Robotics laboratories and engineering schools need a life-size humanoid upper body (torso, two arms with five-fingered hands, and a moving head) to teach and study handling and gesture. It stands on a plinth, reaches forward and to the side, waves, picks up light things and looks at its own hands. The labs assemble and mend it themselves with hand tools, so it must be cheap for a machine of its kind, and parts must be replaceable one by one.

It works a few hours a day in dry rooms at 15 to 30 °C. Visitors stand within reach, so fingers must stay out of the shoulders' moving gaps. The stop button cuts the supply. The arms may then sink, but must damage neither themselves nor their leads, and a hanging arm must not touch the plinth. When power returns, each arm joint must know its angle without a homing move. Every finger must bend and spread on its own.

| Target or limit | Value |
|---|---|
| Volume | 20 a year |
| Axes | 7 in each arm, 2 in the head |
| Load in each hand, arm straight out, up to a minute | 0.3 kg |
| Shoulder centre to fingertip | at least 650 mm |
| Shoulder speed with that load | at least 50°/s |
| Height above the plinth, arms down | at most 1,200 mm |
| Width, arms down | at most 600 mm |
| Mass with its stand | at most 13 kg |
| Area on the plinth, free to be drilled | 350 x 150 mm |
| Supply, provided by the lab | 12 V, 50 A |
| Camera to be carried | USB stereo, 90 x 25 x 25 mm, two M3 threads 45 mm apart in its back |
| Camera's view straight ahead | from 15° to 35° below level |
| Camera's turn to each side | at least 45° |

**Design reasoning**

**What a straight arm asks**

The worst case is an arm held straight out with 0.3 kg in the palm. I allow 1.8 kg for the arm, centred 300 mm out, and the load lies 622 mm out: 5.3 + 1.8 = 7.1 N m at the shoulder. With the forearm level, the elbow needs about 2.7 N m, and so does the upper arm's twist when the elbow is bent.

Hobby bus servos with their own driver and sensor suit the price. The strong one gives 1.57 N m rated and 4.9 N m stalled, so the shoulder needs about four and a half times its rated torque. The ratios follow:

| Axis | Needs, N m | Rated, N m |
|---|---|---|
| Shoulder pitch, 5:1 | 7.1 | 7.2 |
| Shoulder roll, 55:12 | 7.1 | 6.9 |
| Arm twist, 27:12 | 2.7 | 3.4 |
| Elbow, 30:14 | 2.7 | 3.2 |
| Forearm twist, direct | 0.3 | 0.98 |
| Wrist deviation | 0.52 | 0.53 |
| Wrist flexion | 0.37 | 0.45 |

Pitch and roll are limited to 17 N m. More ratio would cost speed: 450°/s unloaded gives 90°/s at 5:1, and about 61°/s under the load.

**Two posts, not one**

On one central post, a forward pull on one hand would turn the torso against clamp friction alone. Two posts 190 mm apart resist it by their spacing. Each is a 55 x 1.5 mm stainless tube. One arm's 7.1 N m makes only 2 MPa in it (section modulus 3,280 mm³), so strength doesn't set the diameter; the bore also takes the leads. The torso divides into two mirrored halves, each clamped on its post. A bracket at the back and the neck tie them together.

**Five to one inside a shoulder**

A 5:1 spur pair for pitch would have centres 45 mm apart. The servo would then reach at least 55 mm from the axis, outside a 49 mm radius shoulder. A planetary stage keeps the servo on the axis: 12-tooth sun, three 18-tooth planets, 48-tooth ring, module 1.25. At 25° pressure angle, 12 teeth need no undercut (2/sin²25° = 11.2).

Two 40 x 52 x 7 bearings, 15 mm between centres, carry the arm. With the arm out sideways the moment there is 8.3 N m, or about 550 N on each.

A second such stage for roll would take 79 mm with its servo, out of the 84 mm depth of the arm's head, and leave no room for the yoke's tongue through the middle. So a 55-tooth gear is fixed to the yoke, and the servo's pinion walks round it, carrying the arm's head along. A sector on the yoke fills the slot that the tongue swings in, and two caps close over the top.

**Elbow and twist**

The elbow servo sits 94 mm up the arm, where it weighs less on the shoulder. Gears across that distance would need a 64 mm radius wheel in an elbow about 54 mm wide, so a toothed belt does it. A screw tensions the belt before the covers go on. The fork runs in bearings on both sides.

Three dowels carry the torque from the belt's pulley into the fork. Reamed through both at once, their holes would make the two a pair that can only be replaced together. So they are reamed in a jig, which locates on a screw hole and on the pulley's journal or the bearing seat in the fork's other cheek, and any fork fits any pulley.

**Sixteen motors for each hand's digits**

A slim servo is 24 mm high and a finger 12.6 mm, so the motors can't sit in the fingers. With all sixteen in the forearm, 32 cords would cross the wrist. I put eight in the palm, for each finger's spread and base joint. Eight in the forearm curl the fingers and work the thumb, so 16 cords cross. They run in steel-coil liners, so that the wrist doesn't pull on the fingers. Crossed cords make the tip of each finger, but not of the thumb, follow its middle joint. Two larger servos in the forearm move the wrist.

The price is a weak pinch. A finger's base joint has 0.061 N m rated, and over 79 mm that is 0.8 N at the tip.

**A head that looks at its hands**

The neck's turning axis leans 33° forward, so the middle of the nod already faces the work. Nodding covers 10° to 40° below level. The camera sits in the mask's forehead, and both head servos drive directly.

**Prints for shape, metal for teeth**

Twenty a year can't pay for moulds for some sixty shapes. Shells, links and housings are sintered nylon 12, which needs no supports inside hollow forms. The thick torso pieces and feet are PETG filament prints.

Bearing seats are reamed or bored after printing, and the rings are bonded in, because nylon creeps out of a press fit.

The ring gear can be printed, since three planets share its load: 151 N a tooth, about 20 MPa, where sintered nylon 12 breaks at about 48. The roll gear takes 17 N m on one tooth at 34 mm, which is 494 N and near 90 MPa, too much for nylon. It is 7075 aluminium, and the pinions are alloy steel.

**Leads and lost power**

Each side has a 10 A and a 15 A circuit, which rise inside the post. Boards in the shoulder, upper arm and forearm give every bus servo its own fuse. The forearm's board also makes 6 V for the 18 small servos.

The arm's feed loops outside the shoulder through a plug. Inside the upper arm it has a slack loop for the twist. A limp arm could shear leads where they pass the twist joints, so lugs stop those joints 5° beyond their ranges, at ±75° and ±85°.

Pitch and roll servos turn more than once, and a belt could jump. So pitch has a ring magnet and two Hall sensors, and roll and elbow have potentiometers on the joint. The other servos stay within their own sensors' range.

**Building and mending**

Fingers, hands, forearms, arms and shoulders are built in that order on the bench. Then the feet and posts are set, the torso halves clamped on, the arms laid in from above and capped, and the neck and head fitted. Plugging in the last leads at the shoulder boards and closing the hatches over them ends the work. Four screws free a hatch, with its fan, over the shoulder board's sockets and fuses. The neck stands on both caps, so a shoulder's housing comes out only after the head; I accept that for a simple load path. The arm itself needn't wait: once its leads are unplugged, four screws let it slide out of the housing with its gearbox.

A lab can't be expected to ream, so parts and spares come with their bearing seats and pin holes finished. Bearings whose journals slide in later come bonded in: both of the pitch axis, the roll pinion's, the elbow plate's and the two of the wrist's deviation.

**Check against the brief**

The model that follows still lacks the sliding pins, axles and journals asked for under hand tools. Its release waits for them, for the changes, sums and tests named below, and for the buyer's answer under separate fingers.

- Volume: met; nothing needs a mould.
- Axes: met, 7 and 2.
- Load: to be tested. Roll needs 7.1 N m by estimate against 6.9 rated, and pitch and wrist deviation have no real margin, so the arm must get lighter or these ratios higher. Peak torque covers a minute's hold, but heating must be measured. The load must lie in the whole hand; a fingertip pinch misses 0.3 kg. Which light things it does lift is to be tested; the bare nylon tips may need rubber pads.
- Reach: met, 730 mm.
- Speed: met by calculation, about 61°/s for pitch and 66°/s for roll.
- Height: met, about 1,066 mm with the head raised.
- Width: met, 533 mm over the elbow sensors.
- Mass: met by estimate, 11 kg.
- Plinth area: met, 310 x 120 mm.
- Supply: 12 V met; current to be tested. The four circuits' fuses add up to 50 A, but with every servo at its limit one arm's feed asks for 19 A (3.4 + 2.4 + 2.5 + 11), and its 15 A fuse would blow if that lasted. The controllers must cap each feed at 15 A, which the model doesn't show; the whole then stays near 42 A.
- Camera: its seat fits. View met, 10° to 40°. Turn met: 60° about the leaning axis is still 53° of heading at the highest view.
- Hanging arm: to be tested. A straight arm clears the plinth by 6.5 mm, but with the wrist and an outer finger turned into line only about 2.5 mm is left for sag and play. These must be worked out, and the posts made longer if they need more; the height has 134 mm to spare.
- Lost power: the stop button and its contactor belong to the supply and aren't drawn. The arms sink, as there are no brakes. The twist stops protect the leads by design; a drop is to be tested. Shoulder pitch has no stop in the model, and needs one if a falling arm can overstretch the feed's loop.
- Daily use at 15 to 30 °C: not shown. Wear of cords and printed teeth, and creep of the plastics near warm servos, need an endurance run.
- Angles at power-up: met for five axes of each arm. Three are read at the joint, and between its stops the arm twist turns its servo 150° x 2.25 = 338°, the forearm's only 170°, both under one turn. Open for the wrist: its servos take pulses but report no angle to the controller, so they need a feedback lead.
- Finger gaps at the shoulder: closed by shape, to be tested with a probe.
- Separate fingers: met for bending, where only the outermost joint follows another. Partly met for spreading: each finger has its own drive, but reaches its full 15° toward a neighbour only when that one makes room. At 15° a fingertip moves 24 mm sideways and the gap is 6 mm, so only a much wider palm would cure it: can the buyer accept fingers that make room for each other?
- Hand tools: missed. Screwed parts come off with hand tools, and seats come reamed, but pressed pins and bonded bearings and journals need a workshop. All bearings must come bonded into their parts, and the pins, axles and journals that join these must slide in and be held by screws. Room for that has to be worked out, above all in the fingers, where only 0.6 mm of the cheek is left outside each bearing, and 0.1 mm where a knuckle turns on the palm, too little for a screw's head.
- Cost: not costed. The hands' many small parts and long assembly are the main risk, and have to be priced before release.

design.py (build123d, millimetres) builds the pieces and their assembly, and ends with product, the parts list, where each made piece names the folder of its shop programs. Its other words: bodies: what moves as one, the first standing still; joins: how the copies of a body hold; joints: a tree, each at 0 in the pose drawn; couples: gears, screws, belts and cables; cables: drawn only; order: each copy with the way it comes from, and how far; show: about six seconds of the product at work; stands: false if it is held, hung or bolted down; mounted: what a wall, door or bench holds; yearly: how many are made in a year; spec: the ratings, loads, sizes and flows of such a product; drives: what moves each axis; tools: tool points with their payload. Part 1 of 5:

FILE: design.py
"""HOPE-Lite humanoid upper body: a split torso on two posts, two 7-axis arms with tendon hands, and a 2-axis head."""

import math
from bisect import bisect
from collections import defaultdict, namedtuple
from functools import cache
from itertools import accumulate

from build123d import *


# The robot faces +y. Limbs are drawn for the right side, hanging: x outward, y forward, z up; the left is the mirror image.
X, Y, Z = Vector(1, 0, 0), Vector(0, 1, 0), Vector(0, 0, 1)
LEFT, RIGHT = -1, 1
Fix = namedtuple("Fix", "kind at way grip")  # a screw: its standard, the seat of its head, the way it comes from, the length it clamps
Seat = namedtuple("Seat", "size at way deep")  # of a bearing in nylon: its mouth, the way that it faces, its depth
PLAY = 0.2  # between mating prints
PRESS, DOWEL_PRESS, STUB_PRESS = 0.03, 0.02, 0.08  # of a pin in nylon and the roll axle in its gear; of a dowel in aluminium; of the elbow axle in nylon
UNDERSIZE = 0.09  # of a pin's hole or a cord's way in nylon as printed, before it is reamed or drilled
BOND = 0.03  # play of a bearing's ring in a reamed or bored nylon seat, or on a journal that is nylon or can't be pressed in; epoxy fills it
DRILL_POINT = 0.6  # depth to radius
LEAD = 0.5  # lead-in chamfers

# ---------------------------------------------------------------- axes
POST_X = 95
SHOULDER_X, SHOULDER_Y, SHOULDER_Z = 198, 5, 737  # a straight arm hangs clear of the plinth
UPPER_ARM, FOREARM, WRIST = 280, 246, 26
NECK_Y, NECK_Z, NECK_LEAN = 21, 900, 33
NOD_Y, NOD_Z = 20, 110  # the head's pitch axis, from the foot of the drum
RANGE = {"shoulder pitch": (-45, 150), "shoulder roll": (0, 110), "arm twist": (-70, 70), "elbow": (0, 120), "forearm twist": (-80, 80),
         "wrist deviation": (-25, 25), "wrist flexion": (-45, 45), "spread": (-15, 15), "swing": (-40, 40), "bend": (0, 85),
         "head yaw": (-60, 60), "head pitch": (-7, 23)}
OVERRUN = 5  # degrees from the ends of an arm's twist ranges to the stops that guard the leads
POSE = {LEFT: {"shoulder pitch": 45, "shoulder roll": 31, "arm twist": -17, "elbow": 15, "forearm twist": -10, "wrist deviation": 8, "wrist flexion": 5,
               "index": (-8, 5, 20), "middle": (-9, 1, 3), "ring": (-6, 3, 26), "little": (-7, 4, 11), "thumb": (15, 50, 20)},
        RIGHT: {"shoulder pitch": 33, "shoulder roll": 18, "arm twist": 6, "elbow": 2, "forearm twist": 0, "wrist deviation": 0, "wrist flexion": 0,
                "index": (3, 10, 15), "middle": (0, 10, 15), "ring": (-2, 10, 15), "little": (-5, 10, 15), "thumb": (0, 40, 15)}}
HEAD_PITCH = 13

# ---------------------------------------------------------------- skins: rows of (place, y0, y1, z0, z1, fullness, widest line)
SOCKET_TOP, SOCKET_END = 680, 552
SOCKET_SKIN = ((0, -44, 44, -100, 33, (2.6, 3.4), 0), (24, -45, 45, -77, 36, (2.6, 3.2), 0), (48, -45, 45, -62, 37, (2.6, 3), 0),
               (88, -45, 45, -45, 38, (2.6, 2.8), 0), (128, -45, 45, -38, 38, (2.6, 2.6), 0))
HOUSING_SKIN = ((68, -38, 42, -37, 37, 3.2), (88, -43, 45, -41, 41, 2.9), (112, -47, 47, -46, 46, 2.4), (134, -49, 49, -49, 49, 2.05),
                (151, -49, 49, -49, 49, 2))
CAP_SKIN = ((-46, -49, 49, -49, 49, 2), (-32, -48, 48, -48, 48, 2.2), (-16, -47, 47, -45, 45, 2.7), (0, -46, 46, -43, 43, 3.2))
ARM_HEAD_SKIN = ((-38.5, -42, 42, -38.5, 38.5, 3.2), (12, -42, 42, -38.5, 38.5, 3.1), (40, -40, 40, -38, 38, 2.6), (70, -38.5, 38.5, -38, 38, 2.05))
UPPER_SKIN = ((71, -39, 39, -38, 38, 2.05), (110, -48, 44, -39, 39, 2.3), (155, -50, 41, -37, 38, 2.5), (200, -42, 29, -32, 33, 2.9),
              (240, -34, 26, -27.6, 27.6, 3.6), (307, -27.5, 27.5, -27, 27, 4.5))
FORK_SKIN = ((-24, -24, 24, -39, 39, 4.5), (10, -32, 26, -39.5, 39.5, 4), (32, -37, 30, -39, 39, 3.2), (54, -38, 32, -36, 36, 2.4))
FOREARM_SKIN = ((55, -38, 32, -36, 36, 2.3), (85, -40, 31, -35, 35, 2.6), (113, -40, 30, -34, 34, 2.8), (140, -33, 29, -31, 31, 3),
                (172, -29, 28, -26, 27, 3.2), (203, -28, 28, -22, 23, 3.5), (233, -27, 27, -19, 20, 3.6))
HAND_SKIN = ((10, -38, 37, -21.5, 16.5, 5), (30, -42, 40, -22, 17, 5.5), (62, -42, 41, -22, 16.5, 5.5), (76, -41, 41, -19, 15, 5), (90, -41, 41, -14, 13, 4.5))
MASK_SKIN = ((-85, -61, 61, -45, 103, 2.25, 15), (-8, -62, 62, -45, 106, 2.4, 15), (12, -62, 62, -45, 101, 2.4, 15),
             (34, -63, 63, -45, 110, 2.5, 15), (66, -57, 57, -38, 104, 2.2, 22), (139, -48, 48, -16, 106, 2, 41))
NOSE_SKIN = ((-4, -7, 7, 88, 107, 2), (16, -9, 9, 88, 113, 2), (34, -14, 14, 88, 122, 2), (52, -17, 17, 88, 128, 2))
WALL, THIN_WALL = 2.5, 1.8

# ---------------------------------------------------------------- bought units
Servo = namedtuple("Servo", "width nose tail height")
BUS_SERVO, SLIM_SERVO, WRIST_SERVO = Servo(24.7, 10.2, 35, 32), Servo(9, 6, 17, 24), Servo(12, 6, 17, 24)
SERVO_HOLES = ((-10.25, 8.3), (10.25, 8.3), (-10.25, 29), (10.25, 29))  # STS series: M2, in both faces
HORN_D, HORN_TOP, HORN_HOLES = 20, 4.5, 7  # M3 on a circle of 14
SPLINE_D, SPLINE_ROOT, SPLINE_TEETH, SHOULDER_TOP = 5.9, 5.4, 25, 0.5  # standard 25T servo spline
LUG_UNDER, LUG_THICK, LUG_HOLES = 7, 1.5, (-8.25, 19.25)
STUB_D, STUB_ROOT, STUB_TEETH, STUB_TOP = 3.9, 3.5, 20, 3.9  # standard 20T micro servo spline
BEARINGS = {"6808": (40, 52, 7), "6805": (25, 37, 7), "6800": (10, 19, 5), "636": (6, 22, 7), "684": (4, 9, 4), "683": (3, 7, 3)}
POT_D, POT_LONG, POT_SHAFT, POT_REACH = 24, 12, 6, 15  # RV24 panel potentiometer: its can, and its shaft from the mounting face
POT_BUSH, POT_BUSH_LONG, POT_PITCH, POT_NUT, POT_WASHER = 8, 6.5, 0.75, (11, 2), (13, 0.5)  # its M8 x 0.75 bush, with the nut and washer that it is sold with
POT_LUG, POT_LUG_R, POT_LUG_HOLE, POT_TAGS = (2.8, 1.2, 2.5), 11.2, 3.2, 20  # its locating lug, the panel's hole for it, and the reach of its solder tags
POT_PANEL, POT_ROOM, POT_GAP, POT_BORE = 2.5, 14.8, 7, 9  # a bracket's panel and the room behind it; from the mounting face to the axle, and the axle's bore
POT_FLAT, POT_PLAY = 1.5, 0.05  # IEC 60390 flatted shaft, 4.5 across the flat
SET_D, SET_LONG, SET_FROM_POT, SET_WAY = 3, 4, 11, 3.6  # the set screw on the flat, and the hole that it is reached through
FAN, FAN_THICK, FAN_HOLES = 40, 10, 32
SMALL_FAN, SMALL_FAN_THICK, SMALL_FAN_HOLES = 20, 6, 16
CAMERA_WIDE, CAMERA_HIGH, CAMERA_HOLES = 90, 25, 45  # RealSense D435 mounting face
USB_C_GRIP, USB_C_PLAY = (12.35, 6.5), 0.5  # USB Type-C plug, IEC 62680-1-3: its largest overmould, and the play round it
JOINT_BOARD, JOINT_BOARD_HOLES = (30, 46), ((-11.5, 19.5), (11.5, -19.5), (-11.5, -19.5), (11.5, 19.5))
HAND_BOARD, HAND_BOARD_HOLES = (40, 44), ((-15.5, 18.5), (15.5, -18.5), (-15.5, -18.5), (15.5, 18.5))
JOINT_SOCKETS = {"supply": (15, 8.3), "forearm": (15, -8.3), "bus 1": (-11.5, -11.1), "bus 2": (-11.5, 0), "bus 3": (-11.5, 11.1), "pot 1": (0, -19.6),
                 "pot 2": (0, 19.6)}
SHOULDER_SOCKETS = {"supply": (-4, 0), "bus 1": (11.5, -11.1), "bus 2": (11.5, 0), "bus 3": (11.5, 11.1), "sensor 1": (-10, -12.5), "sensor 2": (-10, 12.5),
                    "fan": (0, -19.6)}
HAND_SOCKETS = {"supply": (-20, 0), "bus": (10.3, 0), "fan": (16.9, 11.4), "row 1": (-5.05, -18.8), "row 2": (-5.05, 18.8), "palm 1": (10, -12.2),
                "palm 2": (10, 12.2), "wrist": (16.9, 0)}
BOARD_THICK, SHOULDER_NOTCH = 1.6, (15, 5, 1.5)  # the notch passes the plugs that come up the neck: wide, deep, corner radius
TRUNK_PITCH, TRUNK_HIGH = 3.96, 16.5  # JST VH, upright and mated
POWER_PLUG = (11.5, 5.3, 12)  # MR30, lying on the board: wide, high, and how far it stands out from the edge
PLUG = (10.2, 5.2, 20)  # XT30, mated
GROMMET_HOLE, GROMMET_WALL, GROMMET_BORE = 11, 4, 5  # the hole passes half an XT30; the bore grips the leads

# ---------------------------------------------------------------- stand and torso
POST_D, POST_WALL, POST_FOOT, POST_TOP = 55, 1.5, 36, 645
FOOT_D, FOOT_THICK, FOOT_BOSS, FOOT_HIGH, FOOT_CIRCLE = 120, 10, 72, 80, 100
FOOT_PLAY = 0.3  # of the post in the foot's seat, which prints 0.1 to 0.2 small; the slit collar draws it shut
INLET_Y, INLET_Z, INLET_POSTS, INLET_REAR = 40, 21, 47.04, (41.3, 10.7, 4.5)  # D-sub shell size B, IEC 60807
JACK_D, JACK_LONG = 2.84, 12  # stud of a 4-40 jack post
FOOT_BOLTS = [Fix("ISO4762 M6x25", (FOOT_CIRCLE / 2 * math.cos(math.radians(a)), FOOT_CIRCLE / 2 * math.sin(math.radians(a)), FOOT_THICK - 3), Z, 7)
              for a in (30, 150, 210, 330)]
FOOT_CLAMP = Fix("ISO4762 M5x25", (10, -43, 65), X, 20)
CLAMP_GAP, CLAMP_MOUTH, SOCKET_MOUTHS = 1, 22, (-25, -29, -35.5, -45, -60.5)
SOCKET_FACET = ((45.5, -3), (42.7, -129))  # the flat that widens down the front and the back of each socket
CLAMP_SCREWS = [Fix("ISO4762 M4x20", (9, s * 37, z - SOCKET_TOP), X, 9 + CLAMP_GAP / 2) for s in (-1, 1) for z in range(563, 660, 24)]
CHEST_HALF, CHEST_DEEP, CHEST_END, CHEST_TOP, CHEST_SEAT, CAP_GAP = 50, 92, 674, 42, 35, 0.8
CHEST_BACK = SHOULDER_Y - CHEST_DEEP / 2
NECK_SQUARE, NECK_FLANGE, NECK_FROM, NECK_TO, NECK_BORE = 40, 48, 20, 26, 26  # the housing's neck in the chest
CAP_SCREWS = [Fix("ISO7380-2 M4x25", (x, s * 32, 17), Z, 17.4) for x in (8, 37) for s in (-1, 1)]  # each side of where the neck bears
OUTLET = Pos(POST_X - 7.5, -41, SOCKET_TOP - 11) * Rot(90, 0, 0)  # of the arm's lead
BRACKET_END, BRACKET_WEB, BRACKET_BACK, BRACKET_GAP = 690, 723, -82, 28
PIVOT_Y, PIVOT_Z, LUG_R = -70, 743, 22
BRACKET_SCREWS = [Fix("ISO4762 M4x45", (s * 39, -78, z), -Y, 37) for s in (-1, 1) for z in (698, 716)]
PIVOT_BOLT = Fix("ISO4762 M6x90", (-41, PIVOT_Y, PIVOT_Z), -X, 82)

# ---------------------------------------------------------------- neck and head
TRUSS_HALF, TRUSS_GAP, TRUSS_TOP, TRUSS_LOBE, STRUT = 22.5, 7, 855, 16, 3.4
TRUSS_SEAT = SHOULDER_Z + CHEST_SEAT
TRUSS_SIDE = ((37, TRUSS_SEAT), (35, 785), (20, 804), (15, 827), (18, TRUSS_TOP), (-15, TRUSS_TOP), (-52, 795), (-83, 752), (-56, 736), (-52, 760),
              (-44, TRUSS_SEAT))
TRUSS_NODES = ((14, 851), (12, 836), (15, 815), (28, 777), (-11, 851), (-22, 831), (-43, 796), (-49, 777), (-5, 825), (-11, 806), (-3, 777), (-32, 814))
TRUSS_CELLS = ((0, 1, 5, 4), (1, 2, 8), (1, 8, 5), (5, 8, 11), (8, 2, 9), (8, 9, 6, 11), (2, 3, 9), (9, 3, 10), (9, 10, 6), (6, 10, 7))
TRUSS_SCREWS = [Fix("TAPPING 2.9x16", (s * 14, 31, TRUSS_SEAT + 6), Z, 6) for s in (-1, 1)]
TENON = (18, -8, 10, 13)  # half width, back, front, height
BLOCK_SCREWS = [Fix("TAPPING 2.9x19", (s * 14, -12, 862), -Y, 4) for s in (-1, 1)]
DRUM_R, DRUM_BACK, DRUM_HIGH, LID_THICK = 27, 16, 58, 4
LID_SCREWS = [Fix("TAPPING 2.9x13", (s * 20, -8, DRUM_HIGH + LID_THICK), Z, LID_THICK)
              for s in (-1, 1)] + [Fix("TAPPING 2.9x13", (16, 15, DRUM_HIGH + LID_THICK), Z, LID_THICK)]
MAST_HALF, RIB_IN, RIB_OUT = 10.5, 11.5, 15
MASK_RIM = ((2, 95), (9, 62), (12, 22), (12, 0), (2, -45), (2, -76), (36, -106), (74, -140))
MASK_RIB = ((3, 90), (-15, 12), (-15, -15), (42, -16), (112, 24), (112, 90))
CAMERA_Y, CAMERA_Z = 91, 42
CAMERA_SCREWS = [Fix("ISO4762 M3x16", (s * CAMERA_HOLES / 2, CAMERA_Y - 13, CAMERA_Z), -Y, 13) for s in (-1, 1)]
NOD_SEAT = Seat("636", (RIB_IN + 8.5, 0, 0), X, 7)
NOD_SERVO = Pos(-RIB_OUT, 0, 0) * Rot(0, 90, 0)
NOD_SERVO_SCREWS = [Fix("ISO4762 M2x8", (x, y, RIB_OUT - RIB_IN), Z, 3.5) for x, y in SERVO_HOLES[2:]]
NOD_HORN_SCREWS = [Fix("ISO4762 M3x10", (-MAST_HALF + 7, NOD_Y + s * HORN_HOLES, NOD_Z), X, 7) for s in (-1, 1)]

# ---------------------------------------------------------------- twist cartridge (upper arm, forearm, head), from the housing's underside
CARTRIDGE, HUB_FLANGE, HUB_TOP, HUB_HEAD, HUB_FLATS = 24, 7, 31, 24.4, 14
CARTRIDGE_SEATS, HUB_RECESS = (7, 17), 1.5
CARTRIDGE_BORES = [Seat("6805", (0, 0, 0), -Z, CARTRIDGE_SEATS[0] + 7), Seat("6805", (0, 0, CARTRIDGE), Z, CARTRIDGE - CARTRIDGE_SEATS[1])]
CARTRIDGE_SCREWS = [Fix("ISO4762 M2x8", (x, y, 4), Z, 4) for x, y in SERVO_HOLES[2:]]
HUB_SCREWS = [Fix("ISO4762 M3x10", (0, s * HORN_HOLES, HORN_TOP + 7), Z, 7) for s in (-1, 1)]
DRAW_SCREWS = [Fix("ISO7380-2 M4x16", (s * 7, 0, HUB_TOP + 6), Z, 6) for s in (-1, 1)]  # they draw the next link onto the hub's shoulder
TAP_DEEP, TAP_RUN_OUT, TAP_CORE = 12, 2.5, 3.3  # of a blind M4
LEAD_RING, LEAD_WAY = 25, 7  # radius and width of the leads' way past the bearings, which passes their plugs
STOP_PLAY = 0.5  # round a stop lug in its groove
ARM_STOP_R, ARM_STOP_THICK, ARM_STOP_DEEP = 22, 6, 4  # two lugs under the arm's flange: inner radius, thickness, reach into the twist housing
BAND_STOP_R, BAND_STOP_WIDE, BAND_STOP_HALF, BAND_STOP_DEEP = 30.5, 4, 13, 3  # the twist band's lug: radius, width, degrees each way, reach into the fork

# ---------------------------------------------------------------- shoulder inside
MODULE, PRESSURE, PINION_TEETH, PLANET_TEETH, RING_TEETH, ROLL_TEETH = 1.25, 25, 12, 18, 48, 55
CUT_BACKLASH, PLANET_BACKLASH, PRINT_BACKLASH = 0.1, 0.05, 0.2  # all teeth are greased
PINION_LONG, PINION_JOURNAL, PINION_RECESS, SPLINE_DEEP, SPLINE_RELIEF = 15.5, 5.5, 6, 4.5, 1.5
DOWEL, DOWEL_LONG = 4, 16
PITCH_RATIO, ROLL_RATIO = 1 + RING_TEETH / PINION_TEETH, ROLL_TEETH / PINION_TEETH
PLANET_ORBIT = MODULE * (PINION_TEETH + PLANET_TEETH) / 2
SEAM = HOUSING_SKIN[-1][0]
COLLAR_BORE, HAUNCH = 50, (71, 84, 46)  # a cone leads the arm's moment from the barrel into the collar: from, to, and its radius there
PLATE_X, RING_X, CARRIER_X, SPIGOT_X = 104, 108, 120.5, 129
PLANET_WIDE, PLANET_PIN, CARRIER_D, CARRIER_PILOT, GEARBOX_R, LINING_R = 11.8, 5, 50, 16, 35.5, 44.5
PLANET_PLAY, PITCH_SEATS = 0.03, (SPIGOT_X, SEAM - 7)
PITCH_BORES = [Seat("6808", (SPIGOT_X - 1, 0, 0), -X, 8), Seat("6808", (SEAM, 0, 0), X, 7)]
MAGNET, SENSOR, SENSOR_ANGLES = (56, 66, 3), (4.1, 3, 1.5), (-45, 45)  # ring on the yoke; Hall sensors a quarter turn apart, for its sine and cosine
SENSOR_R, SENSOR_SUNK = MAGNET[1] / 2 + 0.4, 0.8  # facing the magnet's outer rim, where its axial field peaks: about 55 mT, or 0.75 V
EAR = 26.5
PLATE_SCREWS = [Fix("TAPPING 2.9x13", (PLATE_X, a * EAR, b * EAR), -X, 4) for a in (-1, 1) for b in (-1, 1)]
PITCH_SERVO = Pos(PLATE_X, 0, 0) * Rot(0, 90, 0)
SUNK_SERVO_SCREWS = [Fix("ISO4762 M2x6", (x, y, 1.9), Z, 1.9) for x, y in SERVO_HOLES]
PINION_SCREW = [Fix("ISO4762 M3x16", (0, 0, SHOULDER_TOP + PINION_LONG), Z, PINION_LONG)]
CARRIER_SCREWS = [Fix("ISO4762 M4x16", (14 * math.sin(math.radians(a)), 14 * math.cos(math.radians(a)), 0), -Z, SPIGOT_X - CARRIER_X) for a in (60, 180, 300)]
CARRIER_DOWELS = [(12 * math.sin(math.radians(a)), 12 * math.cos(math.radians(a))) for a in (0, 120, 240)]
GEARBOX_SCREWS = [Fix("TAPPING 2.9x9.5", (131, 46.3 * math.sin(math.radians(a)), 46.3 * math.cos(math.radians(a))),
                      Vector(0, math.sin(math.radians(a)), math.cos(math.radians(a))), 1.9) for a in (25, 155, 205, 335)]
FAN_X, FAN_SEAT = 112, -44
FAN_SCREWS = [Fix("TAPPING 2.9x13", (FAN_X + a * FAN_HOLES / 2, FAN_SEAT - FAN_THICK + 2.5, b * FAN_HOLES / 2), -Y, FAN_THICK - 2.5) for a in (-1, 1)
              for b in (-1, 1)]
LAND, LAND_TOP = ((69, -26), (106, -26), (134, -22), (134, 22), (106, 26), (69, 26)), -47  # the flat round the fan
HATCH_SEAT, HATCH_END, HATCH_LEDGE, HATCH_LIP = -40, 122, 2.5, 2  # the land's inner part lifts off with the fan, over the board's sockets and fuses
HATCH_SCREWS = [Fix("TAPPING 2.2x9.5", (73.5, LAND_TOP + 2, s * 21.5), -Y, HATCH_SEAT - LAND_TOP - 2) for s in (-1, 1)]
SHELF = Pos(PLATE_X - 15.5, -18, 0) * Rot(90, 0, 0)
BOARD_SCREWS = [Fix("TAPPING 2.2x6.5", (x, y, BOARD_THICK), Z, BOARD_THICK) for x, y in JOINT_BOARD_HOLES[:2]]
YOKE_FACE, YOKE_THICK, YOKE_R, YOKE_PILOT, TONGUE, TONGUE_HUB = SEAM + 1 - SHOULDER_X, 6, 44, 3, (-6.6, 10, 12), 21
GUARD_R, GUARD_END = 34, 54  # the sector that closes the tongue's slot: radius, and degrees up from outward
ROLL_GEAR_WIDE, AXLE_D, AXLE_TAIL, AXLE_PLAY = 10, 12, 9.8, 0.2  # the rear bearing slides over the tail
ROLL_GEAR_SCREWS = [Fix("ISO4762 M4x20", (14 * math.sin(math.radians(a)), -1, 14 * math.cos(math.radians(a))), -Y, 11) for a in (0, 120, 240)]
ROLL_GEAR_DOWELS = [(14 * math.sin(math.radians(a)), 14 * math.cos(math.radians(a))) for a in (0, 120, 240)]
SHOULDER_CAP_SCREW = Fix("TAPPING 2.9x13", (-27, 25, 35), Y, 5)
CAP_SIDE = ((-50, -55), (-40.3, -55), (-40.3, -22), (-25, 2), (-13, 21), (-13, 31), (-4, 31), (-4, 55), (-50, 55))
CAP_FINGER, CAP_FINGERS, CAP_SEAM_GAP = 4, 7, 0.5
CAP_SEAM = ((-50, 0), (-38, 0), *[(-38 + CAP_FINGER * (k + j), -5 if k % 2 else -18) for k in range(CAP_FINGERS) for j in (0, 1)][:-1], (0, -18))
SHIELD = ((0, 43.4), (28, 43.4), (28, 45), (25, 46.5), (14, 47.5), (0, 47.5))
ROLL_SLANT = 12.6  # of the line of centres, from the arm's axis
ROLL_CENTRES, ROLL_GEAR_ROOM = MODULE * (ROLL_TEETH + PINION_TEETH) / 2, MODULE * (ROLL_TEETH + 2) + 1.2
ROLL_SERVO = Pos(ROLL_CENTRES * math.sin(math.radians(ROLL_SLANT)), 5.5, -ROLL_CENTRES * math.cos(math.radians(ROLL_SLANT))) * Rot(-90, 0, 0) * Rot(0, 0, 90)
PINION_SEAT = SHOULDER_TOP + PINION_LONG + 0.5  # of the bearing on the roll pinion's free end
ROLL_SERVO_SCREWS = [Fix("ISO4762 M2x8", (x, y, -BUS_SERVO.height - 4), -Z, 4) for x, y in (SERVO_HOLES[0], SERVO_HOLES[3])]
ROLL_SEATS, AXLE_END, HEAD_SPLIT, HEAD_END = (-33, 25), -53.5, -7, -70
POT_GROOVE = (19.5, -47.5)  # the outer corner of the first groove's floor
POT_CONE = ((0, -34), (22, -34), (22, -44), (21, -46), (19.5, -46), POT_GROOVE, (20.5, -47.5), (19.5, -53), (18, -53), (18, -54.5), (19, -54.5),
            (18.2, -57.5), (0, -57.5))
ROLL_POT = AXLE_END - POT_GAP
ROLL_BORES = [Seat("6800", (0, ROLL_SEATS[0] + 8, 0), Y, 8), Seat("6800", (0, ROLL_SEATS[1] - 3, 0), -Y, 8),
              Seat("6800", (ROLL_SERVO * Pos(0, 0, PINION_SEAT - 0.7)).position, -Y, 5.7)]
MESH_RIBS, FLOOR_RIB = 6.5, 8.5  # inner faces of the ribs that hold the roll gears in mesh: beside the line of centres, and beside the leads' way
CRADLE_WEB = (5, -46)  # props both ends of the roll servo's cradle on the shell, under the leads: thick, top
HEAD_SCREWS = [Fix("TAPPING 2.9x19", (33, -16, -21), -Y, 9)]
FLANGE_D, FLANGE_FLATS, FLANGE_HIGH, FLANGE_PILOT, FLANGE_CIRCLE = 54, 28, 14, (8, 4), 8.5  # the arm hangs on it, clamped between the head's halves
DOWEL_SLOT = (1, DOWEL_LONG / 2 + 1)  # the pilot centres the flange, and the dowel clocks it in a radial slot: between its ends' centres, deep
FLANGE_CLAMPS = [Fix("ISO7380-2 M5x16", (x, s * (FLANGE_FLATS / 2 + 6), HEAD_END + 7.5), Y * s, 6) for s in (-1, 1) for x in (-20, 20)]
FLANGE_SCREWS = [Fix("ISO4762 M4x20", (FLANGE_CIRCLE * math.sin(math.radians(a)), FLANGE_CIRCLE * math.cos(math.radians(a)), CARTRIDGE + 10.5), Z, 10.5)
                 for a in (0, 120, 240)]
ROLL_PAD, HEAD_INLET = -42, Pos(-24, -39.5, -22) * Rot(0, 0, -25) * Rot(90, 0, 0)
ROLL_BRACKET_AT = Rot(0, -36, 0)
ROLL_BRACKET_SCREWS = [Fix("TAPPING 2.2x9.5", (s * 6, ROLL_PAD - 3, -42), -Y, 3) for s in (-1, 1)]

# ---------------------------------------------------------------- upper arm and elbow
ARM_CARTRIDGE = Pos(0, 0, HEAD_END - 1 - CARTRIDGE) * Rot(0, 0, 180)
CARTRIDGE_R, FLANGE_CLAMP_Z = 35, FLANGE_CLAMPS[0].at[2] - ARM_CARTRIDGE.position.Z
TWIST_TEETH, TWIST_GEAR, TWIST_PINION, TWIST_JOURNAL, TWIST_PLATE = 27, (0.5, 6.5), 10.5, 3.7, 4
TWIST_RATIO, TWIST_CENTRES = TWIST_TEETH / PINION_TEETH, MODULE * (TWIST_TEETH + PINION_TEETH) / 2
TWIST_SERVO = Pos(0, TWIST_CENTRES, -TWIST_PLATE) * Rot(0, 0, 180)
TWIST_BORE = Seat("684", (0, TWIST_CENTRES, HUB_FLANGE), -Z, 4)  # of the bearing on the pinion's free end
TWIST_PLATE_SCREWS = [Fix("TAPPING 2.9x13", (s * x, y, -TWIST_PLATE), -Z, TWIST_PLATE) for s in (-1, 1) for x, y in ((16.5, 22), (27, 3))]
ARM_CARTRIDGE_SCREWS = [Fix("TAPPING 2.9x9.5", (0, -38, -79.5), -Y,
                            3)] + [Fix("TAPPING 2.9x9.5", (38.5 * math.sin(math.radians(a)), 38.5 * math.cos(math.radians(a)), -87),
                                       Vector(math.sin(math.radians(a)), math.cos(math.radians(a)), 0), 3.5) for a in (-20, 20)]
PANEL_SEAM = ((28, -60), (28, -150), (23.5, -255))
PANEL_FRONT = ((27, -60), (26, -106), (22, -140), (16, -180), (9.5, -218), (3, -260))
# The frame's inner edge under the panel's back seam is cut back to a land of 1 along these lines, above and below the rib
PANEL_LANDS = (((-33, -186), (-33.4, -190), (-30.4, -206), (-28.5, -214), (-22.8, -236.5)), ((-22.5, -243.5), (-22.2, -255)))
# The panel's own back edge is cut back to a land of 0.8 along this curve
PANEL_EDGE = ((-25.5, -70), (-31.4, -90), (-35.9, -110), (-37.8, -130), (-38.9, -150), (-39.3, -162), (-37.4, -180), (-33.7, -200), (-30.5, -215),
              (-26.8, -230), (-25.4, -240), (-24.6, -256))
PLATE_TOP = -208  # the elbow plate butts on a step in the frame, which takes the belt's pull
COVER_SEAM = ((-27, -60), (-27, -140), (-22, PLATE_TOP), (-18, PLATE_TOP), (-18, -320))
PANEL_VENT = (-11, -145, 40)
PANEL_SCREWS = [Fix("TAPPING 2.2x9.5", (x, y, z), X, g) for x, y, z, g in ((32, 17, -103, 4), (32, -20, -103, 4), (25.7, -6, -240, 1.6))]
COVER_SCREWS = [Fix("TAPPING 2.9x13", (x, y, z), -X, g) for x, y, z, g in ((-30.5, 17, -103, 3.5), (-30.5, -20, -103, 3.5), (-27, -30, -168, 2))]
ELBOW_PLATE_SCREWS = [Fix("TAPPING 2.9x13", (-21.5, y, z), -X, 3.5) for y, z in ((19, -216), (-29, -216), (-27, -236))]
COVER_VENTS = ((6, -121, 11), (-4, -136, 9), (4, -168, 11), (-12, -160, 4), (-5, -200, 5), (1, -224, 4))
BELT_PITCH, BELT_WIDE, BELT_BACK, BELT_LINE, SMALL_TEETH, LARGE_TEETH = 5, 9, 1.7, 0.57, 14, 30  # HTD 300-5M-9
GROOVE_DEEP, GROOVE_R, GROOVE_FLARE, GROOVE_LIP = 2.16, 1.6, 6, 0.48  # HTD 5M, ISO 13050
ELBOW_RATIO = LARGE_TEETH / SMALL_TEETH
ELBOW_SERVO_Y, ELBOW_SERVO_Z, ELBOW_SERVO_X, BELT_X = -5, -186, -2.5, -7
ELBOW_SERVO = Pos(ELBOW_SERVO_X, ELBOW_SERVO_Y, ELBOW_SERVO_Z) * Rot(0, -90, 0) * Rot(0, 0, -90)
CARRIAGE, DECK, BRIDGE_RADII, BRIDGE_HIGH, BRIDGE_PEGS = 4, 4, (13.8, 21.2), 19, ((-10, 14.5), (10, 14.5))
CARRIAGE_SCREWS = [Fix("ISO7380-2 M3x25", (s * 17.5, 0, BRIDGE_HIGH), Z, BRIDGE_HIGH) for s in (-1, 1)]
PEG_D, PEG_SLOT = 4, 1  # one of the bridge's pegs stands in a hole, and the other in a slot that is so much longer
BELT_TAKE_UP = 1  # each way, in the carriage's slots
BELT_JACK = Fix("ISO4762 M3x12", (ELBOW_SERVO_X + 5, ELBOW_SERVO_Y, ELBOW_SERVO_Z - BUS_SERVO.nose - 12), -Z, 4.8)
PULLEY_HUB, PULLEY_FROM, PULLEY_TO, PULLEY_SEAT = 12, 4.2, 14.2, 14.7
PULLEY_BORE = Seat("6800", (0, 0, PULLEY_SEAT), -Z, 5)
PULLEY_SCREW = [Fix("ISO4762 M3x16", (0, 0, PULLEY_SEAT + 0.3), Z, PULLEY_SEAT + 0.3 - SHOULDER_TOP)]
ARM_BOARD = Pos(-12, 0, -148) * Rot(0, -90, 0)
CHEEK, ELBOW_SEAT, ELBOW_INNER_SEAT, STUB_END, ELBOW_POT, ELBOW_HEAD, ELBOW_STUB = 28, 32, -25, 13, 50.5, 12.6, 9.5
ELBOW_BORES = [Seat("6805", (COVER_SEAM[-1][0] - 0.1, 0, -UPPER_ARM), X, COVER_SEAM[-1][0] - 0.1 - ELBOW_INNER_SEAT), Seat("6800", (45, 0, 0), X, 45 - ELBOW_SEAT)]
CHEEK_CIRCLE, CHEEK_DOWEL, CHEEK_DOWEL_LONG = 8, 5, 20
CHEEK_SCREWS = [Fix("TAPPING 2.9x16", (-34, CHEEK_CIRCLE * math.sin(math.radians(a)), -CHEEK_CIRCLE * math.cos(math.radians(a))), -X, 6) for a in (60, 180, 300)]
CHEEK_DOWELS = [(CHEEK_CIRCLE * math.sin(math.radians(a)), -CHEEK_CIRCLE * math.cos(math.radians(a))) for a in (0, 120, 240)]
FORK_END, FORK_PAD = 54, 40
FORK_WALL, BAND_WALL = 4, 3  # round the pockets that keep the arm's weight within the roll drive's rating
ELBOW_BRACKET_SCREWS = [Fix("TAPPING 2.2x9.5", (FORK_PAD + 3, s * 5, -44), X, 3) for s in (-1, 1)]

# ---------------------------------------------------------------- forearm and wrist
BAND_END = FORK_END + 1 + CARTRIDGE
FOREARM_CARTRIDGE = Pos(0, 0, -BAND_END) * Rot(0, 0, 180)
BAND_SCREWS = [Fix("TAPPING 2.9x9.5", (s * 31.5, 0, -BAND_END - 6), X * s, 2.5) for s in (-1, 1)] + [Fix("TAPPING 2.9x9.5", (0, 27.5, -BAND_END - 6), Y, 2.5)]
BAND_WAY = (-52, -14)  # degrees of the lead's slot
LIDS_FROM, BACK_SEAM, UNDER_SEAM = 112, 13, -9
FOREARM_ROWS = ((133, -17), (165, -11.5))  # middle of each row of finger servos, and the height of their faces
FOREARM_LANES = (15.75, 5.25, -5.25, -15.75)
WRIST_ROW, WRIST_FACE, WRIST_LANE = 199, 12.5, 11
FOREARM_RIBS = ((114, 121.3), (144.7, 153.3), (176.7, 187.3), (210.7, 216))
FOREARM_BOARD = Pos(11, 0, -133.5) * Rot(0, 90, 0)
HAND_BOARD_SCREWS = [Fix("TAPPING 2.2x6.5", (x, y, BOARD_THICK), Z, BOARD_THICK) for x, y in HAND_BOARD_HOLES]
SMALL_FAN_AT = Pos(19, 0, -166) * Rot(0, 90, 0)
SMALL_FAN_SCREWS = [Fix("TAPPING 2.2x9.5", (s * SMALL_FAN_HOLES / 2, s * SMALL_FAN_HOLES / 2, 0.75 * SMALL_FAN_THICK), Z, 0.75 * SMALL_FAN_THICK)
                    for s in (-1, 1)]
BACK_SCREWS = [Fix("ISO4762 M2x6", (BACK_SEAM + 2.5, y, z), X, 2.7) for y, z in ((-29.5, -118), (25.5, -118), (0, -213))]
UNDER_SCREWS = [Fix("ISO4762 M2x6", (UNDER_SEAM - 2.5, y, z), -X, 2.7) for y, z in ((-29.5, -118), (25, -118), (-22, -213), (22, -213))]
GIMBAL_X, GIMBAL_Y, GIMBAL_WALL, GIMBAL_PLAY, WRIST_LUG, WRIST_LEVER, WRIST_PIN = 17, 22, 4, 0.4, 7.5, 16.5, 4
GIMBAL_LUG, PALM_LUG = GIMBAL_X - GIMBAL_WALL - GIMBAL_PLAY, GIMBAL_Y + GIMBAL_PLAY
WRIST_PIN_LONG, DEVIATION_BOSS, FLEXION_BOSS = 12, 20, 15.9  # the pins, and how far the bosses that hold them reach from the block's middle
DEVIATION_JOURNAL, PIN_LEAD = 4.6, 0.3  # the end of a deviation pin that slides into its bearing, and the pin's chamfers
WRIST_WALL, SPINE_HALF = 7, 4  # the wall under the wrist's lugs, and the spine that carries the back lug's load on to the ribs
DEVIATION_BORES = [Seat("684", (s * GIMBAL_LUG, 0, -FOREARM), X * s, 4) for s in (-1, 1)]
FLEXION_BORES = [Seat("684", (0, s * (PALM_LUG + 5.5), 0), Y * s, 5.5) for s in (-1, 1)]
ANCHOR_SCREWS = [Fix("TAPPING 2.9x6.5", (GIMBAL_X + 1, s * WRIST_LEVER, 0), X, 0) for s in (-1, 1)]
WRIST_CORD, WRIST_LINER, WRIST_DRUM, WRIST_RUN_OFF, WRIST_TIE = 0.7, 1.6, 14, 24, 30  # the flexion cords meet the drum and are tied at these degrees
DEVIATION_EYE, EYE_D = (17, 15.8), 1.4
FLEXION_POST, FLEXION_HIGH, FLEXION_LANES, FLEXION_BACK = (-215.3, -221.3), 14.8, (-13.2, -17.1), 10.5
COMB, COMB_TAPER, COMB_PAIR = (-181.5, -187.3), (0.8, 0.9), 1.6  # seats of the digits' liners in the forearm, for each row of servos
LINER_BAY, BOW_AT = -228, -206  # the liners lie loose from the comb to here, and the crests of their bows
# Cut lengths of the liners that cross the wrist: the longest way that any setting of wrist and digit asks, and about 3 to spare. The spare lies in a bow.
# The short liners in the palm and the wrist hardly change their ways, and are cut as drawn
LINER_CUT = {"index": 241, "middle": 236, "ring": 237, "little": 241}
THUMB_CUT = {1: (144, 145, 190, 225), -1: (144, 160, 190, 225)}  # from the swing to the tip, for the cords on the back and on the underside

# ---------------------------------------------------------------- hand
FINGERS = {"index": (30, 27), "middle": (10, 9), "ring": (-10, -9), "little": (-30, -27)}  # across the palm: the finger, its rear servo
PALM_ROWS, PALM_FACE, PALM_SEAM = (26.8, 58.5), -12, 6
PALM_RIBS = ((10, 15.1), (38.5, 46.8), (70.2, 77))
KNUCKLE_AT, KNUCKLE, PROXIMAL, MIDDLE, DISTAL = 84, 15.5, 36, 23, 20
FINGER_WIDE, FINGER_R, FINGER_TONGUE, FINGER_SLOT, FINGER_PIN = 14, 6.3, 6.4, 7, 3
FINGER_STEP, KNUCKLE_HALF = FINGER_R + 0.6, 6.5
TONGUE_BOSS, TONGUE_OVER = 4.2, 6.8  # the inner rings of a hinge's two bearings stop on a boss each side of the tongue: its diameter, the width over both
CORD_R, CORD_D, CORD_WAY, CORD_SLIT, CORD_HOLE, KNOT = 5, 0.5, 4.8, 0.8, 1, 2
DRUM_CORE = 4.6  # of each hinge of a digit
DRUM_CORD = DRUM_CORE + CORD_D / 2
SPOOL_R, SPOOL_FROM, SPOOL_TO, SPOOL_FLANGE, SPOOL_GROOVE = 6.2, 0.6, 5.2, 0.7, 0.8  # two halves, with one cord each
SPOOL_PLANE, SPOOL_GROOVES = (SPOOL_FROM + SPOOL_TO) / 2, (SPOOL_FROM + SPOOL_FLANGE + SPOOL_GROOVE / 2, SPOOL_TO - SPOOL_FLANGE - SPOOL_GROOVE / 2)
SPOOL_BORE, SPOOL_HOLE, SPOOL_POCKET, SPOOL_POCKET_R = 3.95, 0.75, 1.8, 3.35
SPOOL_TEETH = 60  # face teeth between the halves: each takes up 0.52 of cord
TOOTH_SLOPE = math.pi / (2 * SPOOL_TEETH)  # of the roots and crests of square face teeth, which meet on the axis
LINER_D, LINER_LANE, LINER_HOLE, EYE, EYE_FROM, EYE_TOP = 1.2, 2.7, 1.5, 7.2, -5.5, 9.1  # ways of the liners through a digit
TUNNEL, BACK_SEAT, BRIDGE, DIVE = 4.65, 4.4, 10.5, 15.5
Ferrule = namedtuple("Ferrule", "d bore hole way")  # the brass cup on a liner's end: outside, the liner's seat, the cord's hole, and the cord's way in the nylon
FERRULE, WRIST_FERRULE, FERRULE_LONG, FERRULE_FLOOR = Ferrule(2, 1.25, 0.7, CORD_HOLE), Ferrule(2.8, 1.65, 0.9, 1.2), 2.5, 0.5
DIVE_SLOPE = math.atan2(TUNNEL, DIVE) + math.asin(DRUM_CORD / math.hypot(TUNNEL, DIVE))
COUPLING_X, COUPLING_SLOPE = (4, 1.9, 1.7), math.asin(2 * DRUM_CORD / MIDDLE)  # the crossed cords from the proximal link to the fingertip
COUPLING_HOLE, COUPLING_TIE = 1.2, 5.5
TENSION_AT, TENSION_WAY, TENSION_KNOT, TENSION_LONG, TENSION_INSERT, NOTCH = -12.5, 0.8, -17, 6, 4, 0.6  # the screw in a fingertip's notch
EYE_LANES = (2.5, 3.8)  # of the liners that pass the knuckle for the middle hinge, and for the thumb's tip
SPREAD_TIE, SPREAD_TIE_R = 140, 5.2  # degrees round the knuckle's drum from the palm
PALM_POSTS, POST_LANE = (-37, -42.8), 6.8  # seats of the knuckles' liners, and how far each lies from its spool's axis
SWING_SEATS, SWING_PAIR = Pos(-20.8, 19, -28.7) * Rot(0, 0, 135), 1.55  # of the thumb's swing liners, with x along their cords
THUMB_AT, THUMB_OUT = (-30, 27, -24), 55
PALM_TOP = 3  # of the ribs; beside the knuckles the back's bosses reach down to them
PALM_SPINE = ((1.9, -4), (4.2, -10), (4.2, -20), (1.9, -32))  # half widths of the spine, where it swells round the first screw
PALM_SCREWS = [Fix("TAPPING 2.2x22", (x, y, z), -X, to - x)
               for x, y, z, to in ((-8.5, 0, -16.5, PALM_SEAM + PLAY), (-12, 20, -72.5, PALM_TOP), (-12, -20, -72.5, PALM_TOP))]
SPOOL_SCREW = [Fix("WAFER M2x4", (0, 0, SPOOL_TO), Z, SPOOL_TO - STUB_TOP)]  # it keeps the halves' teeth in mesh
LUG_SCREWS = [Fix("TAPPING 2.2x6.5", (0, y, LUG_THICK - LUG_UNDER), Z, LUG_THICK) for y in LUG_HOLES]


# ---------------------------------------------------------------- features
def spot(axis, h, u=0, v=0):
    """The point h along an axis, at u, v on the other two, in the order x, y, z."""
    return Vector({"x": (h, u, v), "y": (u, h, v), "z": (u, v, h)}[axis])


def turned(axis, profile, u=0, v=0):
    """A solid of revolution from its (radius, height) corners."""
    face = Face(Wire.make_polygon([spot(axis, h, u + r, v) for r, h in profile]))
    return Solid.revolve(face, 360, Axis(spot(axis, 0, u, v), spot(axis, 1)))


def rod(axis, d, a, b, u=0, v=0):
    return Solid.make_cylinder(d / 2, abs(b - a), Plane(spot(axis, min(a, b), u, v), z_dir=spot(axis, 1)))


def bore(axis, d, mouth, floor, u=0, v=0, lead=LEAD):
    """A seat with a lead-in at its mouth."""
    s = math.copysign(lead, floor - mouth)
    return turned(axis, [(0, mouth), (d / 2 + lead, mouth), (d / 2, mouth + s), (d / 2, floor), (0, floor)], u, v)


def spigot(axis, d, root, tip, u=0, v=0, lead=LEAD):
    """A journal with a lead-in at its tip."""
    s = math.copysign(lead, tip - root)
    return turned(axis, [(0, root), (d / 2, root), (d / 2, tip - s), (d / 2 - lead, tip), (0, tip)], u, v)


def prism(axis, a, b, corners, r=0):
    """An outline on the other two axes, its corners rounded to r, from a to b."""
    face = Face(Wire.make_polygon([spot(axis, a, u, v) for u, v in corners]))
    return Solid.extrude(face.fillet_2d(r, face.vertices()) if r else face, spot(axis, b - a))


def block(x0, x1, y0, y1, z0, z1, r=0, axis="z"):
    (a, b), (u0, u1), (v0, v1) = {"x": ((x0, x1), (y0, y1), (z0, z1)), "y": ((y0, y1), (x0, x1), (z0, z1)), "z": ((z0, z1), (x0, x1), (y0, y1))}[axis]
    return prism(axis, a, b, [(u0, v0), (u1, v0), (u1, v1), (u0, v1)], r)


def eased(solid, axis, r, ends=(0, -1)):
    """The solid with the edges of its end faces rounded."""
    faces = solid.faces().sort_by(Axis((0, 0, 0), spot(axis, 1)))
    return solid.fillet(r, [e for k in ends for e in faces[k].outer_wire().edges()])


def arc_slot(r, width, a0, a1, z0, z1):
    """A curved slot about z, between two angles from +x."""
    ring = Solid.revolve(Face(Wire.make_polygon([(r - width / 2, 0, z0), (r + width / 2, 0, z0), (r + width / 2, 0, z1), (r - width / 2, 0, z1)])),
                         a1 - a0, Axis.Z)
    return Rot(0, 0, a0) * ring


def hexagon(across):
    return [(across / math.sqrt(3) * math.cos(math.radians(a)), across / math.sqrt(3) * math.sin(math.radians(a))) for a in range(0, 360, 60)]


def inset(corners, by):
    """A convex outline drawn in on all sides."""
    face = Face(Wire.make_polygon([(u, v, 0) for u, v in corners]).offset_2d(-by, kind=Kind.INTERSECTION))
    return [((e @ 0).X, (e @ 0).Y) for e in face.outer_wire().order_edges()]


def cut(*solids):
    add(list(solids), mode=Mode.SUBTRACT)


def keep(solid):
    add(solid, mode=Mode.INTERSECT)


def handed(part, side):
    return part if side == RIGHT else part.mirror(Plane.YZ)

# ---------------------------------------------------------------- screws and their holes
HEADS = {"ISO4762": {2: (3.8, 2), 3: (5.5, 3), 4: (7, 4), 5: (8.5, 5), 6: (10, 6)}, "ISO7380-2": {3: (6.9, 1.65), 4: (9.4, 2.2), 5: (11.8, 2.75)},
         "WAFER": {2: (6, 1.3)}, "TAPPING": {2.2: (4.2, 1.8), 2.9: (5.5, 2.4)}}
FLANGED = {"ISO7380-2": "flanged button head screw ISO 7380-2", "WAFER": "wafer head screw"}
CLEARANCE = {2: 2.4, 2.2: 2.6, 2.9: 3.3, 3: 3.4, 4: 4.5, 5: 5.5, 6: 6.6}
PILOT = {2.2: 1.7, 2.9: 2.3}
PITCH = {2: 0.4, 3: 0.5, 4: 0.7, 5: 0.8}
NUTS = {3: (5.5, 2.4), 5: (8, 4.7), 6: (10, 5.2)}
WASHERS = {5: (5.3, 10, 1), 6: (6.4, 12, 1.6)}
INSERTS = {2: 3, 3: 6, 4: 8}


def screw_sizes(kind):
    """Thread, length, head diameter and head height."""
    family, size = kind.split()
    d, length = map(float, size.lstrip("M").split("x"))
    return (d, length, *HEADS[family][d])


def seat(fix):
    return Plane(fix.at, z_dir=fix.way).location


def holes(fixes, room=30, at=Location()):
    """Clearance holes, counterbored for the head over room."""
    out = []
    for fix in fixes:
        d, _, head, _ = screw_sizes(fix.kind)
        r, end = CLEARANCE[d] / 2, -fix.grip - 0.4
        top = [(0, room), (head / 2 + 0.3, room), (head / 2 + 0.3, 0), (r, 0)] if room else [(0, 0.4), (r, 0.4)]
        out.append(at * seat(fix) * turned("z", [*top, (r, end), (0, end)]))
    return out


def opened(fix, way, start):
    """Opens a counterbore to one side, from start over the head's seat, where its wall would run out to an edge."""
    r = screw_sizes(fix.kind)[2] / 2 + 0.3
    return Plane(fix.at, way, fix.way).location * block(0, 2 * r + WALL, -r, r, start, 30)


def pilots(fixes, at=Location(), past=1):
    """Pilot holes of thread-forming screws, which run on past their tips, or the seats of heat-set inserts."""
    out = []
    for fix in fixes:
        d, length, _, _ = screw_sizes(fix.kind)
        if fix.kind.startswith("TAPPING"):
            shape = [(0, 0.6 - fix.grip), (PILOT[d] / 2, 0.6 - fix.grip), (PILOT[d] / 2, -length - past), (0, -length - past)]
        else:
            floor = -fix.grip - INSERTS[d] - 1.5
            shape = [(0, 0.6 - fix.grip), (d / 2 + 0.5, 0.6 - fix.grip), (d / 2 + 0.5, floor), (0, floor)]
        out.append(at * seat(fix) * turned("z", shape))
    return out


def bosses(fixes, d, a, b, at=Location()):
    """Round bosses along the screws, from a to b, measured out from the heads' seats."""
    return [at * seat(fix) * rod("z", d, a, b) for fix in fixes]


def tapped(fixes, face):
    """Blind M4 threads, from a face at this height."""
    core, end = TAP_CORE / 2, face - TAP_DEEP
    shape = [(0, face), (2, face), (2, end), (core, end), (core, end - TAP_RUN_OUT), (0, end - TAP_RUN_OUT - DRILL_POINT * core)]
    return [turned("z", shape, *fix.at[:2]) for fix in fixes]


def seats(bores, lead=LEAD, at=Location()):
    """Bearing seats. A small one is reamed, and its floor is the drill's cone, which bears on the outer ring alone; a large one is bored flat."""
    out = []
    for size, mouth, way, deep in bores:
        r = (BEARINGS[size][1] + BOND) / 2
        shape = [(0, 0), (r + lead, 0), (r, -lead), (r, -deep), (0, -deep - DRILL_POINT * r * (2 * r < 25))]
        out.append(at * Plane(mouth, z_dir=way).location * turned("z", shape))
    return out


def stepped(floor, way, wide, fine, back, ahead):
    """A wide hole that ends on a floor, from where a finer, drilled one runs on along way."""
    r = (fine - UNDERSIZE) / 2
    return Plane(floor, z_dir=way).location * turned("z", [(0, -back), (wide / 2, -back), (wide / 2, 0), (r, 0), (r, ahead), (0, ahead)])


def liner_seat(floor, way, back, ahead, ferrule=FERRULE):
    """A liner's ferrule stands on the floor of its seat, and the cord runs on through a drilled hole."""
    return stepped(floor, way, ferrule.d + PLAY, ferrule.way, back, ahead)


def grommet_seat(at):
    """Its hole through the wall, and room for both lips."""
    r = GROMMET_HOLE / 2
    return at * turned("z", [(0, 8), (r + 2, 8), (r + 2, 0), (r, 0), (r, -GROMMET_WALL), (r + 1.3, -GROMMET_WALL), (r + 1.3, -GROMMET_WALL - 4),
                             (0, -GROMMET_WALL - 4)])


def servo_room(servo, z0, z1, more=PLAY):
    return block(-servo.width / 2 - more, servo.width / 2 + more, -servo.nose - more, servo.tail + more, z0, z1, 3 + more if servo is BUS_SERVO else 0)


# ---------------------------------------------------------------- teeth
def gear(teeth, backlash, z0, z1, tip=1.0, root=1.25):
    """An involute spur gear about z with a tooth on +y."""
    pitch, angle = MODULE * teeth / 2, math.radians(PRESSURE)
    base, outer, inner = pitch * math.cos(angle), pitch + tip * MODULE, pitch - root * MODULE
    involute = lambda a: math.tan(a) - a
    half = lambda r: (math.pi * MODULE / 2 - backlash) / (2 * pitch) + involute(angle) - involute(math.acos(min(base / r, 1)))
    radii = [max(base, inner) + (outer - max(base, inner)) * k / 4 for k in range(5)]
    point = lambda r, a: Vector(-r * math.sin(a), r * math.cos(a), z0)
    edges, step = [], 2 * math.pi / teeth
    for k in range(teeth):
        a = k * step
        edges += [Edge.make_spline([point(r, a + s * half(r)) for r in radii]) for s in (-1, 1)]
        if inner < base:
            edges += [Edge.make_line(point(inner, a + s * half(base)), point(base, a + s * half(base))) for s in (-1, 1)]
        edges.append(Edge.make_three_point_arc(point(outer, a - half(outer)), point(outer, a), point(outer, a + half(outer))))
        edges.append(Edge.make_three_point_arc(point(inner, a + half(inner)), point(inner, a + step / 2), point(inner, a + step - half(inner))))
    return Solid.extrude(Face(Wire(edges)), Z * (z1 - z0))


def spline_corners(d=SPLINE_D, root=SPLINE_ROOT, teeth=SPLINE_TEETH):
    """A servo's spline, with a tooth on +y."""
    return [((r := (root if k % 2 else d) / 2) * math.sin(a := k * math.pi / teeth), r * math.cos(a)) for k in range(2 * teeth)]


def stub_corners():
    return spline_corners(STUB_D, STUB_ROOT, STUB_TEETH)


def pulley_r(teeth):
    return teeth * BELT_PITCH / (2 * math.pi) - BELT_LINE


def pulley_outline(teeth):
    """An HTD 5M pulley's section: round-bottomed grooves that flare, with rounded lips."""
    r, sin, cos = pulley_r(teeth), math.sin(math.radians(GROOVE_FLARE)), math.cos(math.radians(GROOVE_FLARE))
    flank = [(run * cos - GROOVE_R * sin, run * sin + GROOVE_R * cos) for run in (0, GROOVE_DEEP)]
    with BuildSketch() as groove:
        with BuildLine():
            ThreePointArc(flank[0], (-GROOVE_R, 0), (flank[0][0], -flank[0][1]))
            Polyline(*flank, *[(x, -y) for x, y in flank[::-1]])
        make_face()
    with BuildSketch() as outline:
        Circle(r)
        with PolarLocations(r - GROOVE_DEEP + GROOVE_R, teeth):
            add(groove.sketch, mode=Mode.SUBTRACT)
        fillet([v for v in outline.vertices() if math.hypot(v.X, v.Y) > r - 0.01], GROOVE_LIP)
    return outline.sketch


# ---------------------------------------------------------------- lofted skins
def section(x, y0, y1, z0, z1, n, mid, side):
    """The outline across X at x: y0 to y1 wide at height mid, z0 to z1 high; n (above, below) is 2 for an ellipse, 4 for nearly square."""
    y, half, edges = (y0 + y1) / 2, (y1 - y0) / 2, []
    for high, power in zip((z1 - mid, z0 - mid), n):
        turns = [k * math.pi / 400 for k in range(401)]
        rise = [abs(math.sin(t)) ** (2 / power) if 0 < k < 400 else 0 for k, t in enumerate(turns)]
        fine = [(x, y + half * math.copysign(abs(math.cos(t)) ** (2 / power), math.cos(t)), mid + high * r) for t, r in zip(turns, rise)]
        run = [0, *accumulate(math.dist(a, b) for a, b in zip(fine, fine[1:]))]
        spots = [(bisect(run, s := run[-1] * k / 12) - 1, s) for k in range(1, 12)]
        inner = [Vector(fine[i]) + (Vector(fine[i + 1]) - Vector(fine[i])) * ((s - run[i]) / (run[i + 1] - run[i])) for i, s in spots]
        ways = [Vector(0, 0, way * high).normalized() * (run[-1] / 12) for way in (1, -1)]
        edges.append(Edge.make_spline([Vector(fine[0]), *inner, Vector(fine[-1])], ways, parameters=list(range(13)), scale=False))
    return Wire([edges[side < 0], Edge.make_line((x, y0, mid), (x, y1, mid))] if side else edges)


def rounded(row, depth, how):
    """Rows that close an end over depth: a "dome", a full-shouldered barrel about "y" or "z", or "flat" with an edge of that radius."""
    x, y0, y1, z0, z1, n, mid = row
    y, out = (y0 + y1) / 2, []
    for f in (0.12, 0.2, 0.3, 0.4, 0.5, 0.6, 0.7, 0.8, 0.87, 0.93, 0.97, 0.99, 1):
        full = (1 - (1 - f * f) ** (n / 2)) ** (1 / n) if how in "yz" else 1
        fy, fz = {"dome": (f, f), "y": (full, f), "z": (f, full), "flat": (1, 1)}[how]
        edge = abs(depth) * (1 - f) * (how == "flat")
        out.append((x + depth * (1 - math.sqrt(1 - f * f)), y + (y0 - y) * fy + edge, y + (y1 - y) * fy - edge, mid + (z0 - mid) * fz + edge,
                    mid + (z1 - mid) * fz - edge, n, mid))
    return out


def even(rows):
    """Rows at even steps, on curves that pass through the given ones and never overshoot them."""
    flat = [(*r[:5], *(r[5] if isinstance(r[5], tuple) else (r[5], r[5])), r[6]) for r in rows]
    steps = [math.hypot(b[0] - a[0], max(abs(v - u) for u, v in zip(a[1:5], b[1:5]))) for a, b in zip(flat, flat[1:])]
    rates = [[(v - u) / h for u, v in zip(a, b)] for a, b, h in zip(flat, flat[1:], steps)]
    slopes = [rates[0], *([2 * p * q / (p + q) if p * q > 0 else 0 for p, q in zip(a, b)] for a, b in zip(rates, rates[1:])), rates[-1]]
    out, count = [], min(max(round(sum(steps) / 10), 14), 28)
    for i in range(count):
        s, k = i * sum(steps) / (count - 1), 0
        while k < len(steps) - 1 and s > steps[k]:
            s, k = s - steps[k], k + 1
        t, h = s / steps[k], steps[k]
        r = [(1 + 2 * t) * (1 - t) ** 2 * a + t * (1 - t) ** 2 * h * p + t * t * (3 - 2 * t) * b + t * t * (t - 1) * h * q
             for a, b, p, q in zip(flat[k], flat[k + 1], slopes[k], slopes[k + 1])]
        out.append((*r[:5], (r[5], r[6]), r[7]))
    return out


@cache
def body(rows, wall=0.0, start=None, end=None, side=0, along="down"):
    """A smooth solid through rows (place, y0, y1, z0, z1, n, mid). "down": along -z, with x for the height; "x": along x.
    With wall it is the room inside, which runs 1 past an open end; side gives only what lies above or below mid."""
    rows = [(*r[:6], r[6] if len(r) > 6 else (r[3] + r[4]) / 2) for r in rows]
    if wall:
        near = lambda k: (rows[max(k - 1, 0)], rows[min(k + 1, len(rows) - 1)])
        slope = lambda k, i: (near(k)[1][i] - near(k)[0][i]) / (near(k)[1][0] - near(k)[0][0])
        rows = [(r[0], *(r[i] + wall * math.hypot(1, slope(k, i)) * (1 if i % 2 else -1) for i in range(1, 5)), *r[5:]) for k, r in enumerate(rows)]
    for way, how in ((1, start), (-1, end)):
        first, rest = (rows[0], rows[1:]) if way > 0 else (rows[-1], rows[-2::-1])
        first = (first[0] + way * (wall if how else -bool(wall)), *first[1:])
        rows = ((rounded(first, way * max(how[0] - wall, 1), how[1]) if how else [first]) + rest)[::way]
    at = Plane((0, 0, 0), x_dir=(0, 0, -1), z_dir=(1, 0, 0)) if along == "down" else Plane.XY
    return Solid.make_loft([at * section(*r, side) for r in even(rows)])


# ---------------------------------------------------------------- bought parts
@cache
def make_screw(kind):
    d, length, head, high = screw_sizes(kind)
    point = (0.8 * d, 0.1 * d) if kind.startswith("TAPPING") else (0.12 * d, 0.38 * d)
    crown = (0.05 * head, 0.1 * high) if kind.startswith("ISO4762") else (0.18 * head, 0.45 * high)
    flanged = kind.split()[0] in FLANGED
    dome = [(head / 2, 0.35 * high), (0.4 * head, 0.35 * high), (0.25 * head, high)] if flanged else [(head / 2, high - crown[1]), (head / 2 - crown[0], high)]
    with BuildPart() as screw:
        add(turned("z", [(0, -length), (point[1], -length), (d / 2, point[0] - length), (d / 2, 0), (head / 2, 0), *dome, (0, high)]))
        if kind.startswith("ISO"):
            cut(prism("z", 0.45 * high, high, hexagon((0.62 if flanged else 0.8) * d)))
        else:
            arm = 0.18 * head if flanged else 0.25 * head
            cut(block(-arm, arm, -0.1 * d, 0.1 * d, 0.4 * high, high), block(-0.1 * d, 0.1 * d, -arm, arm, 0.4 * high, high))
    return screw.part
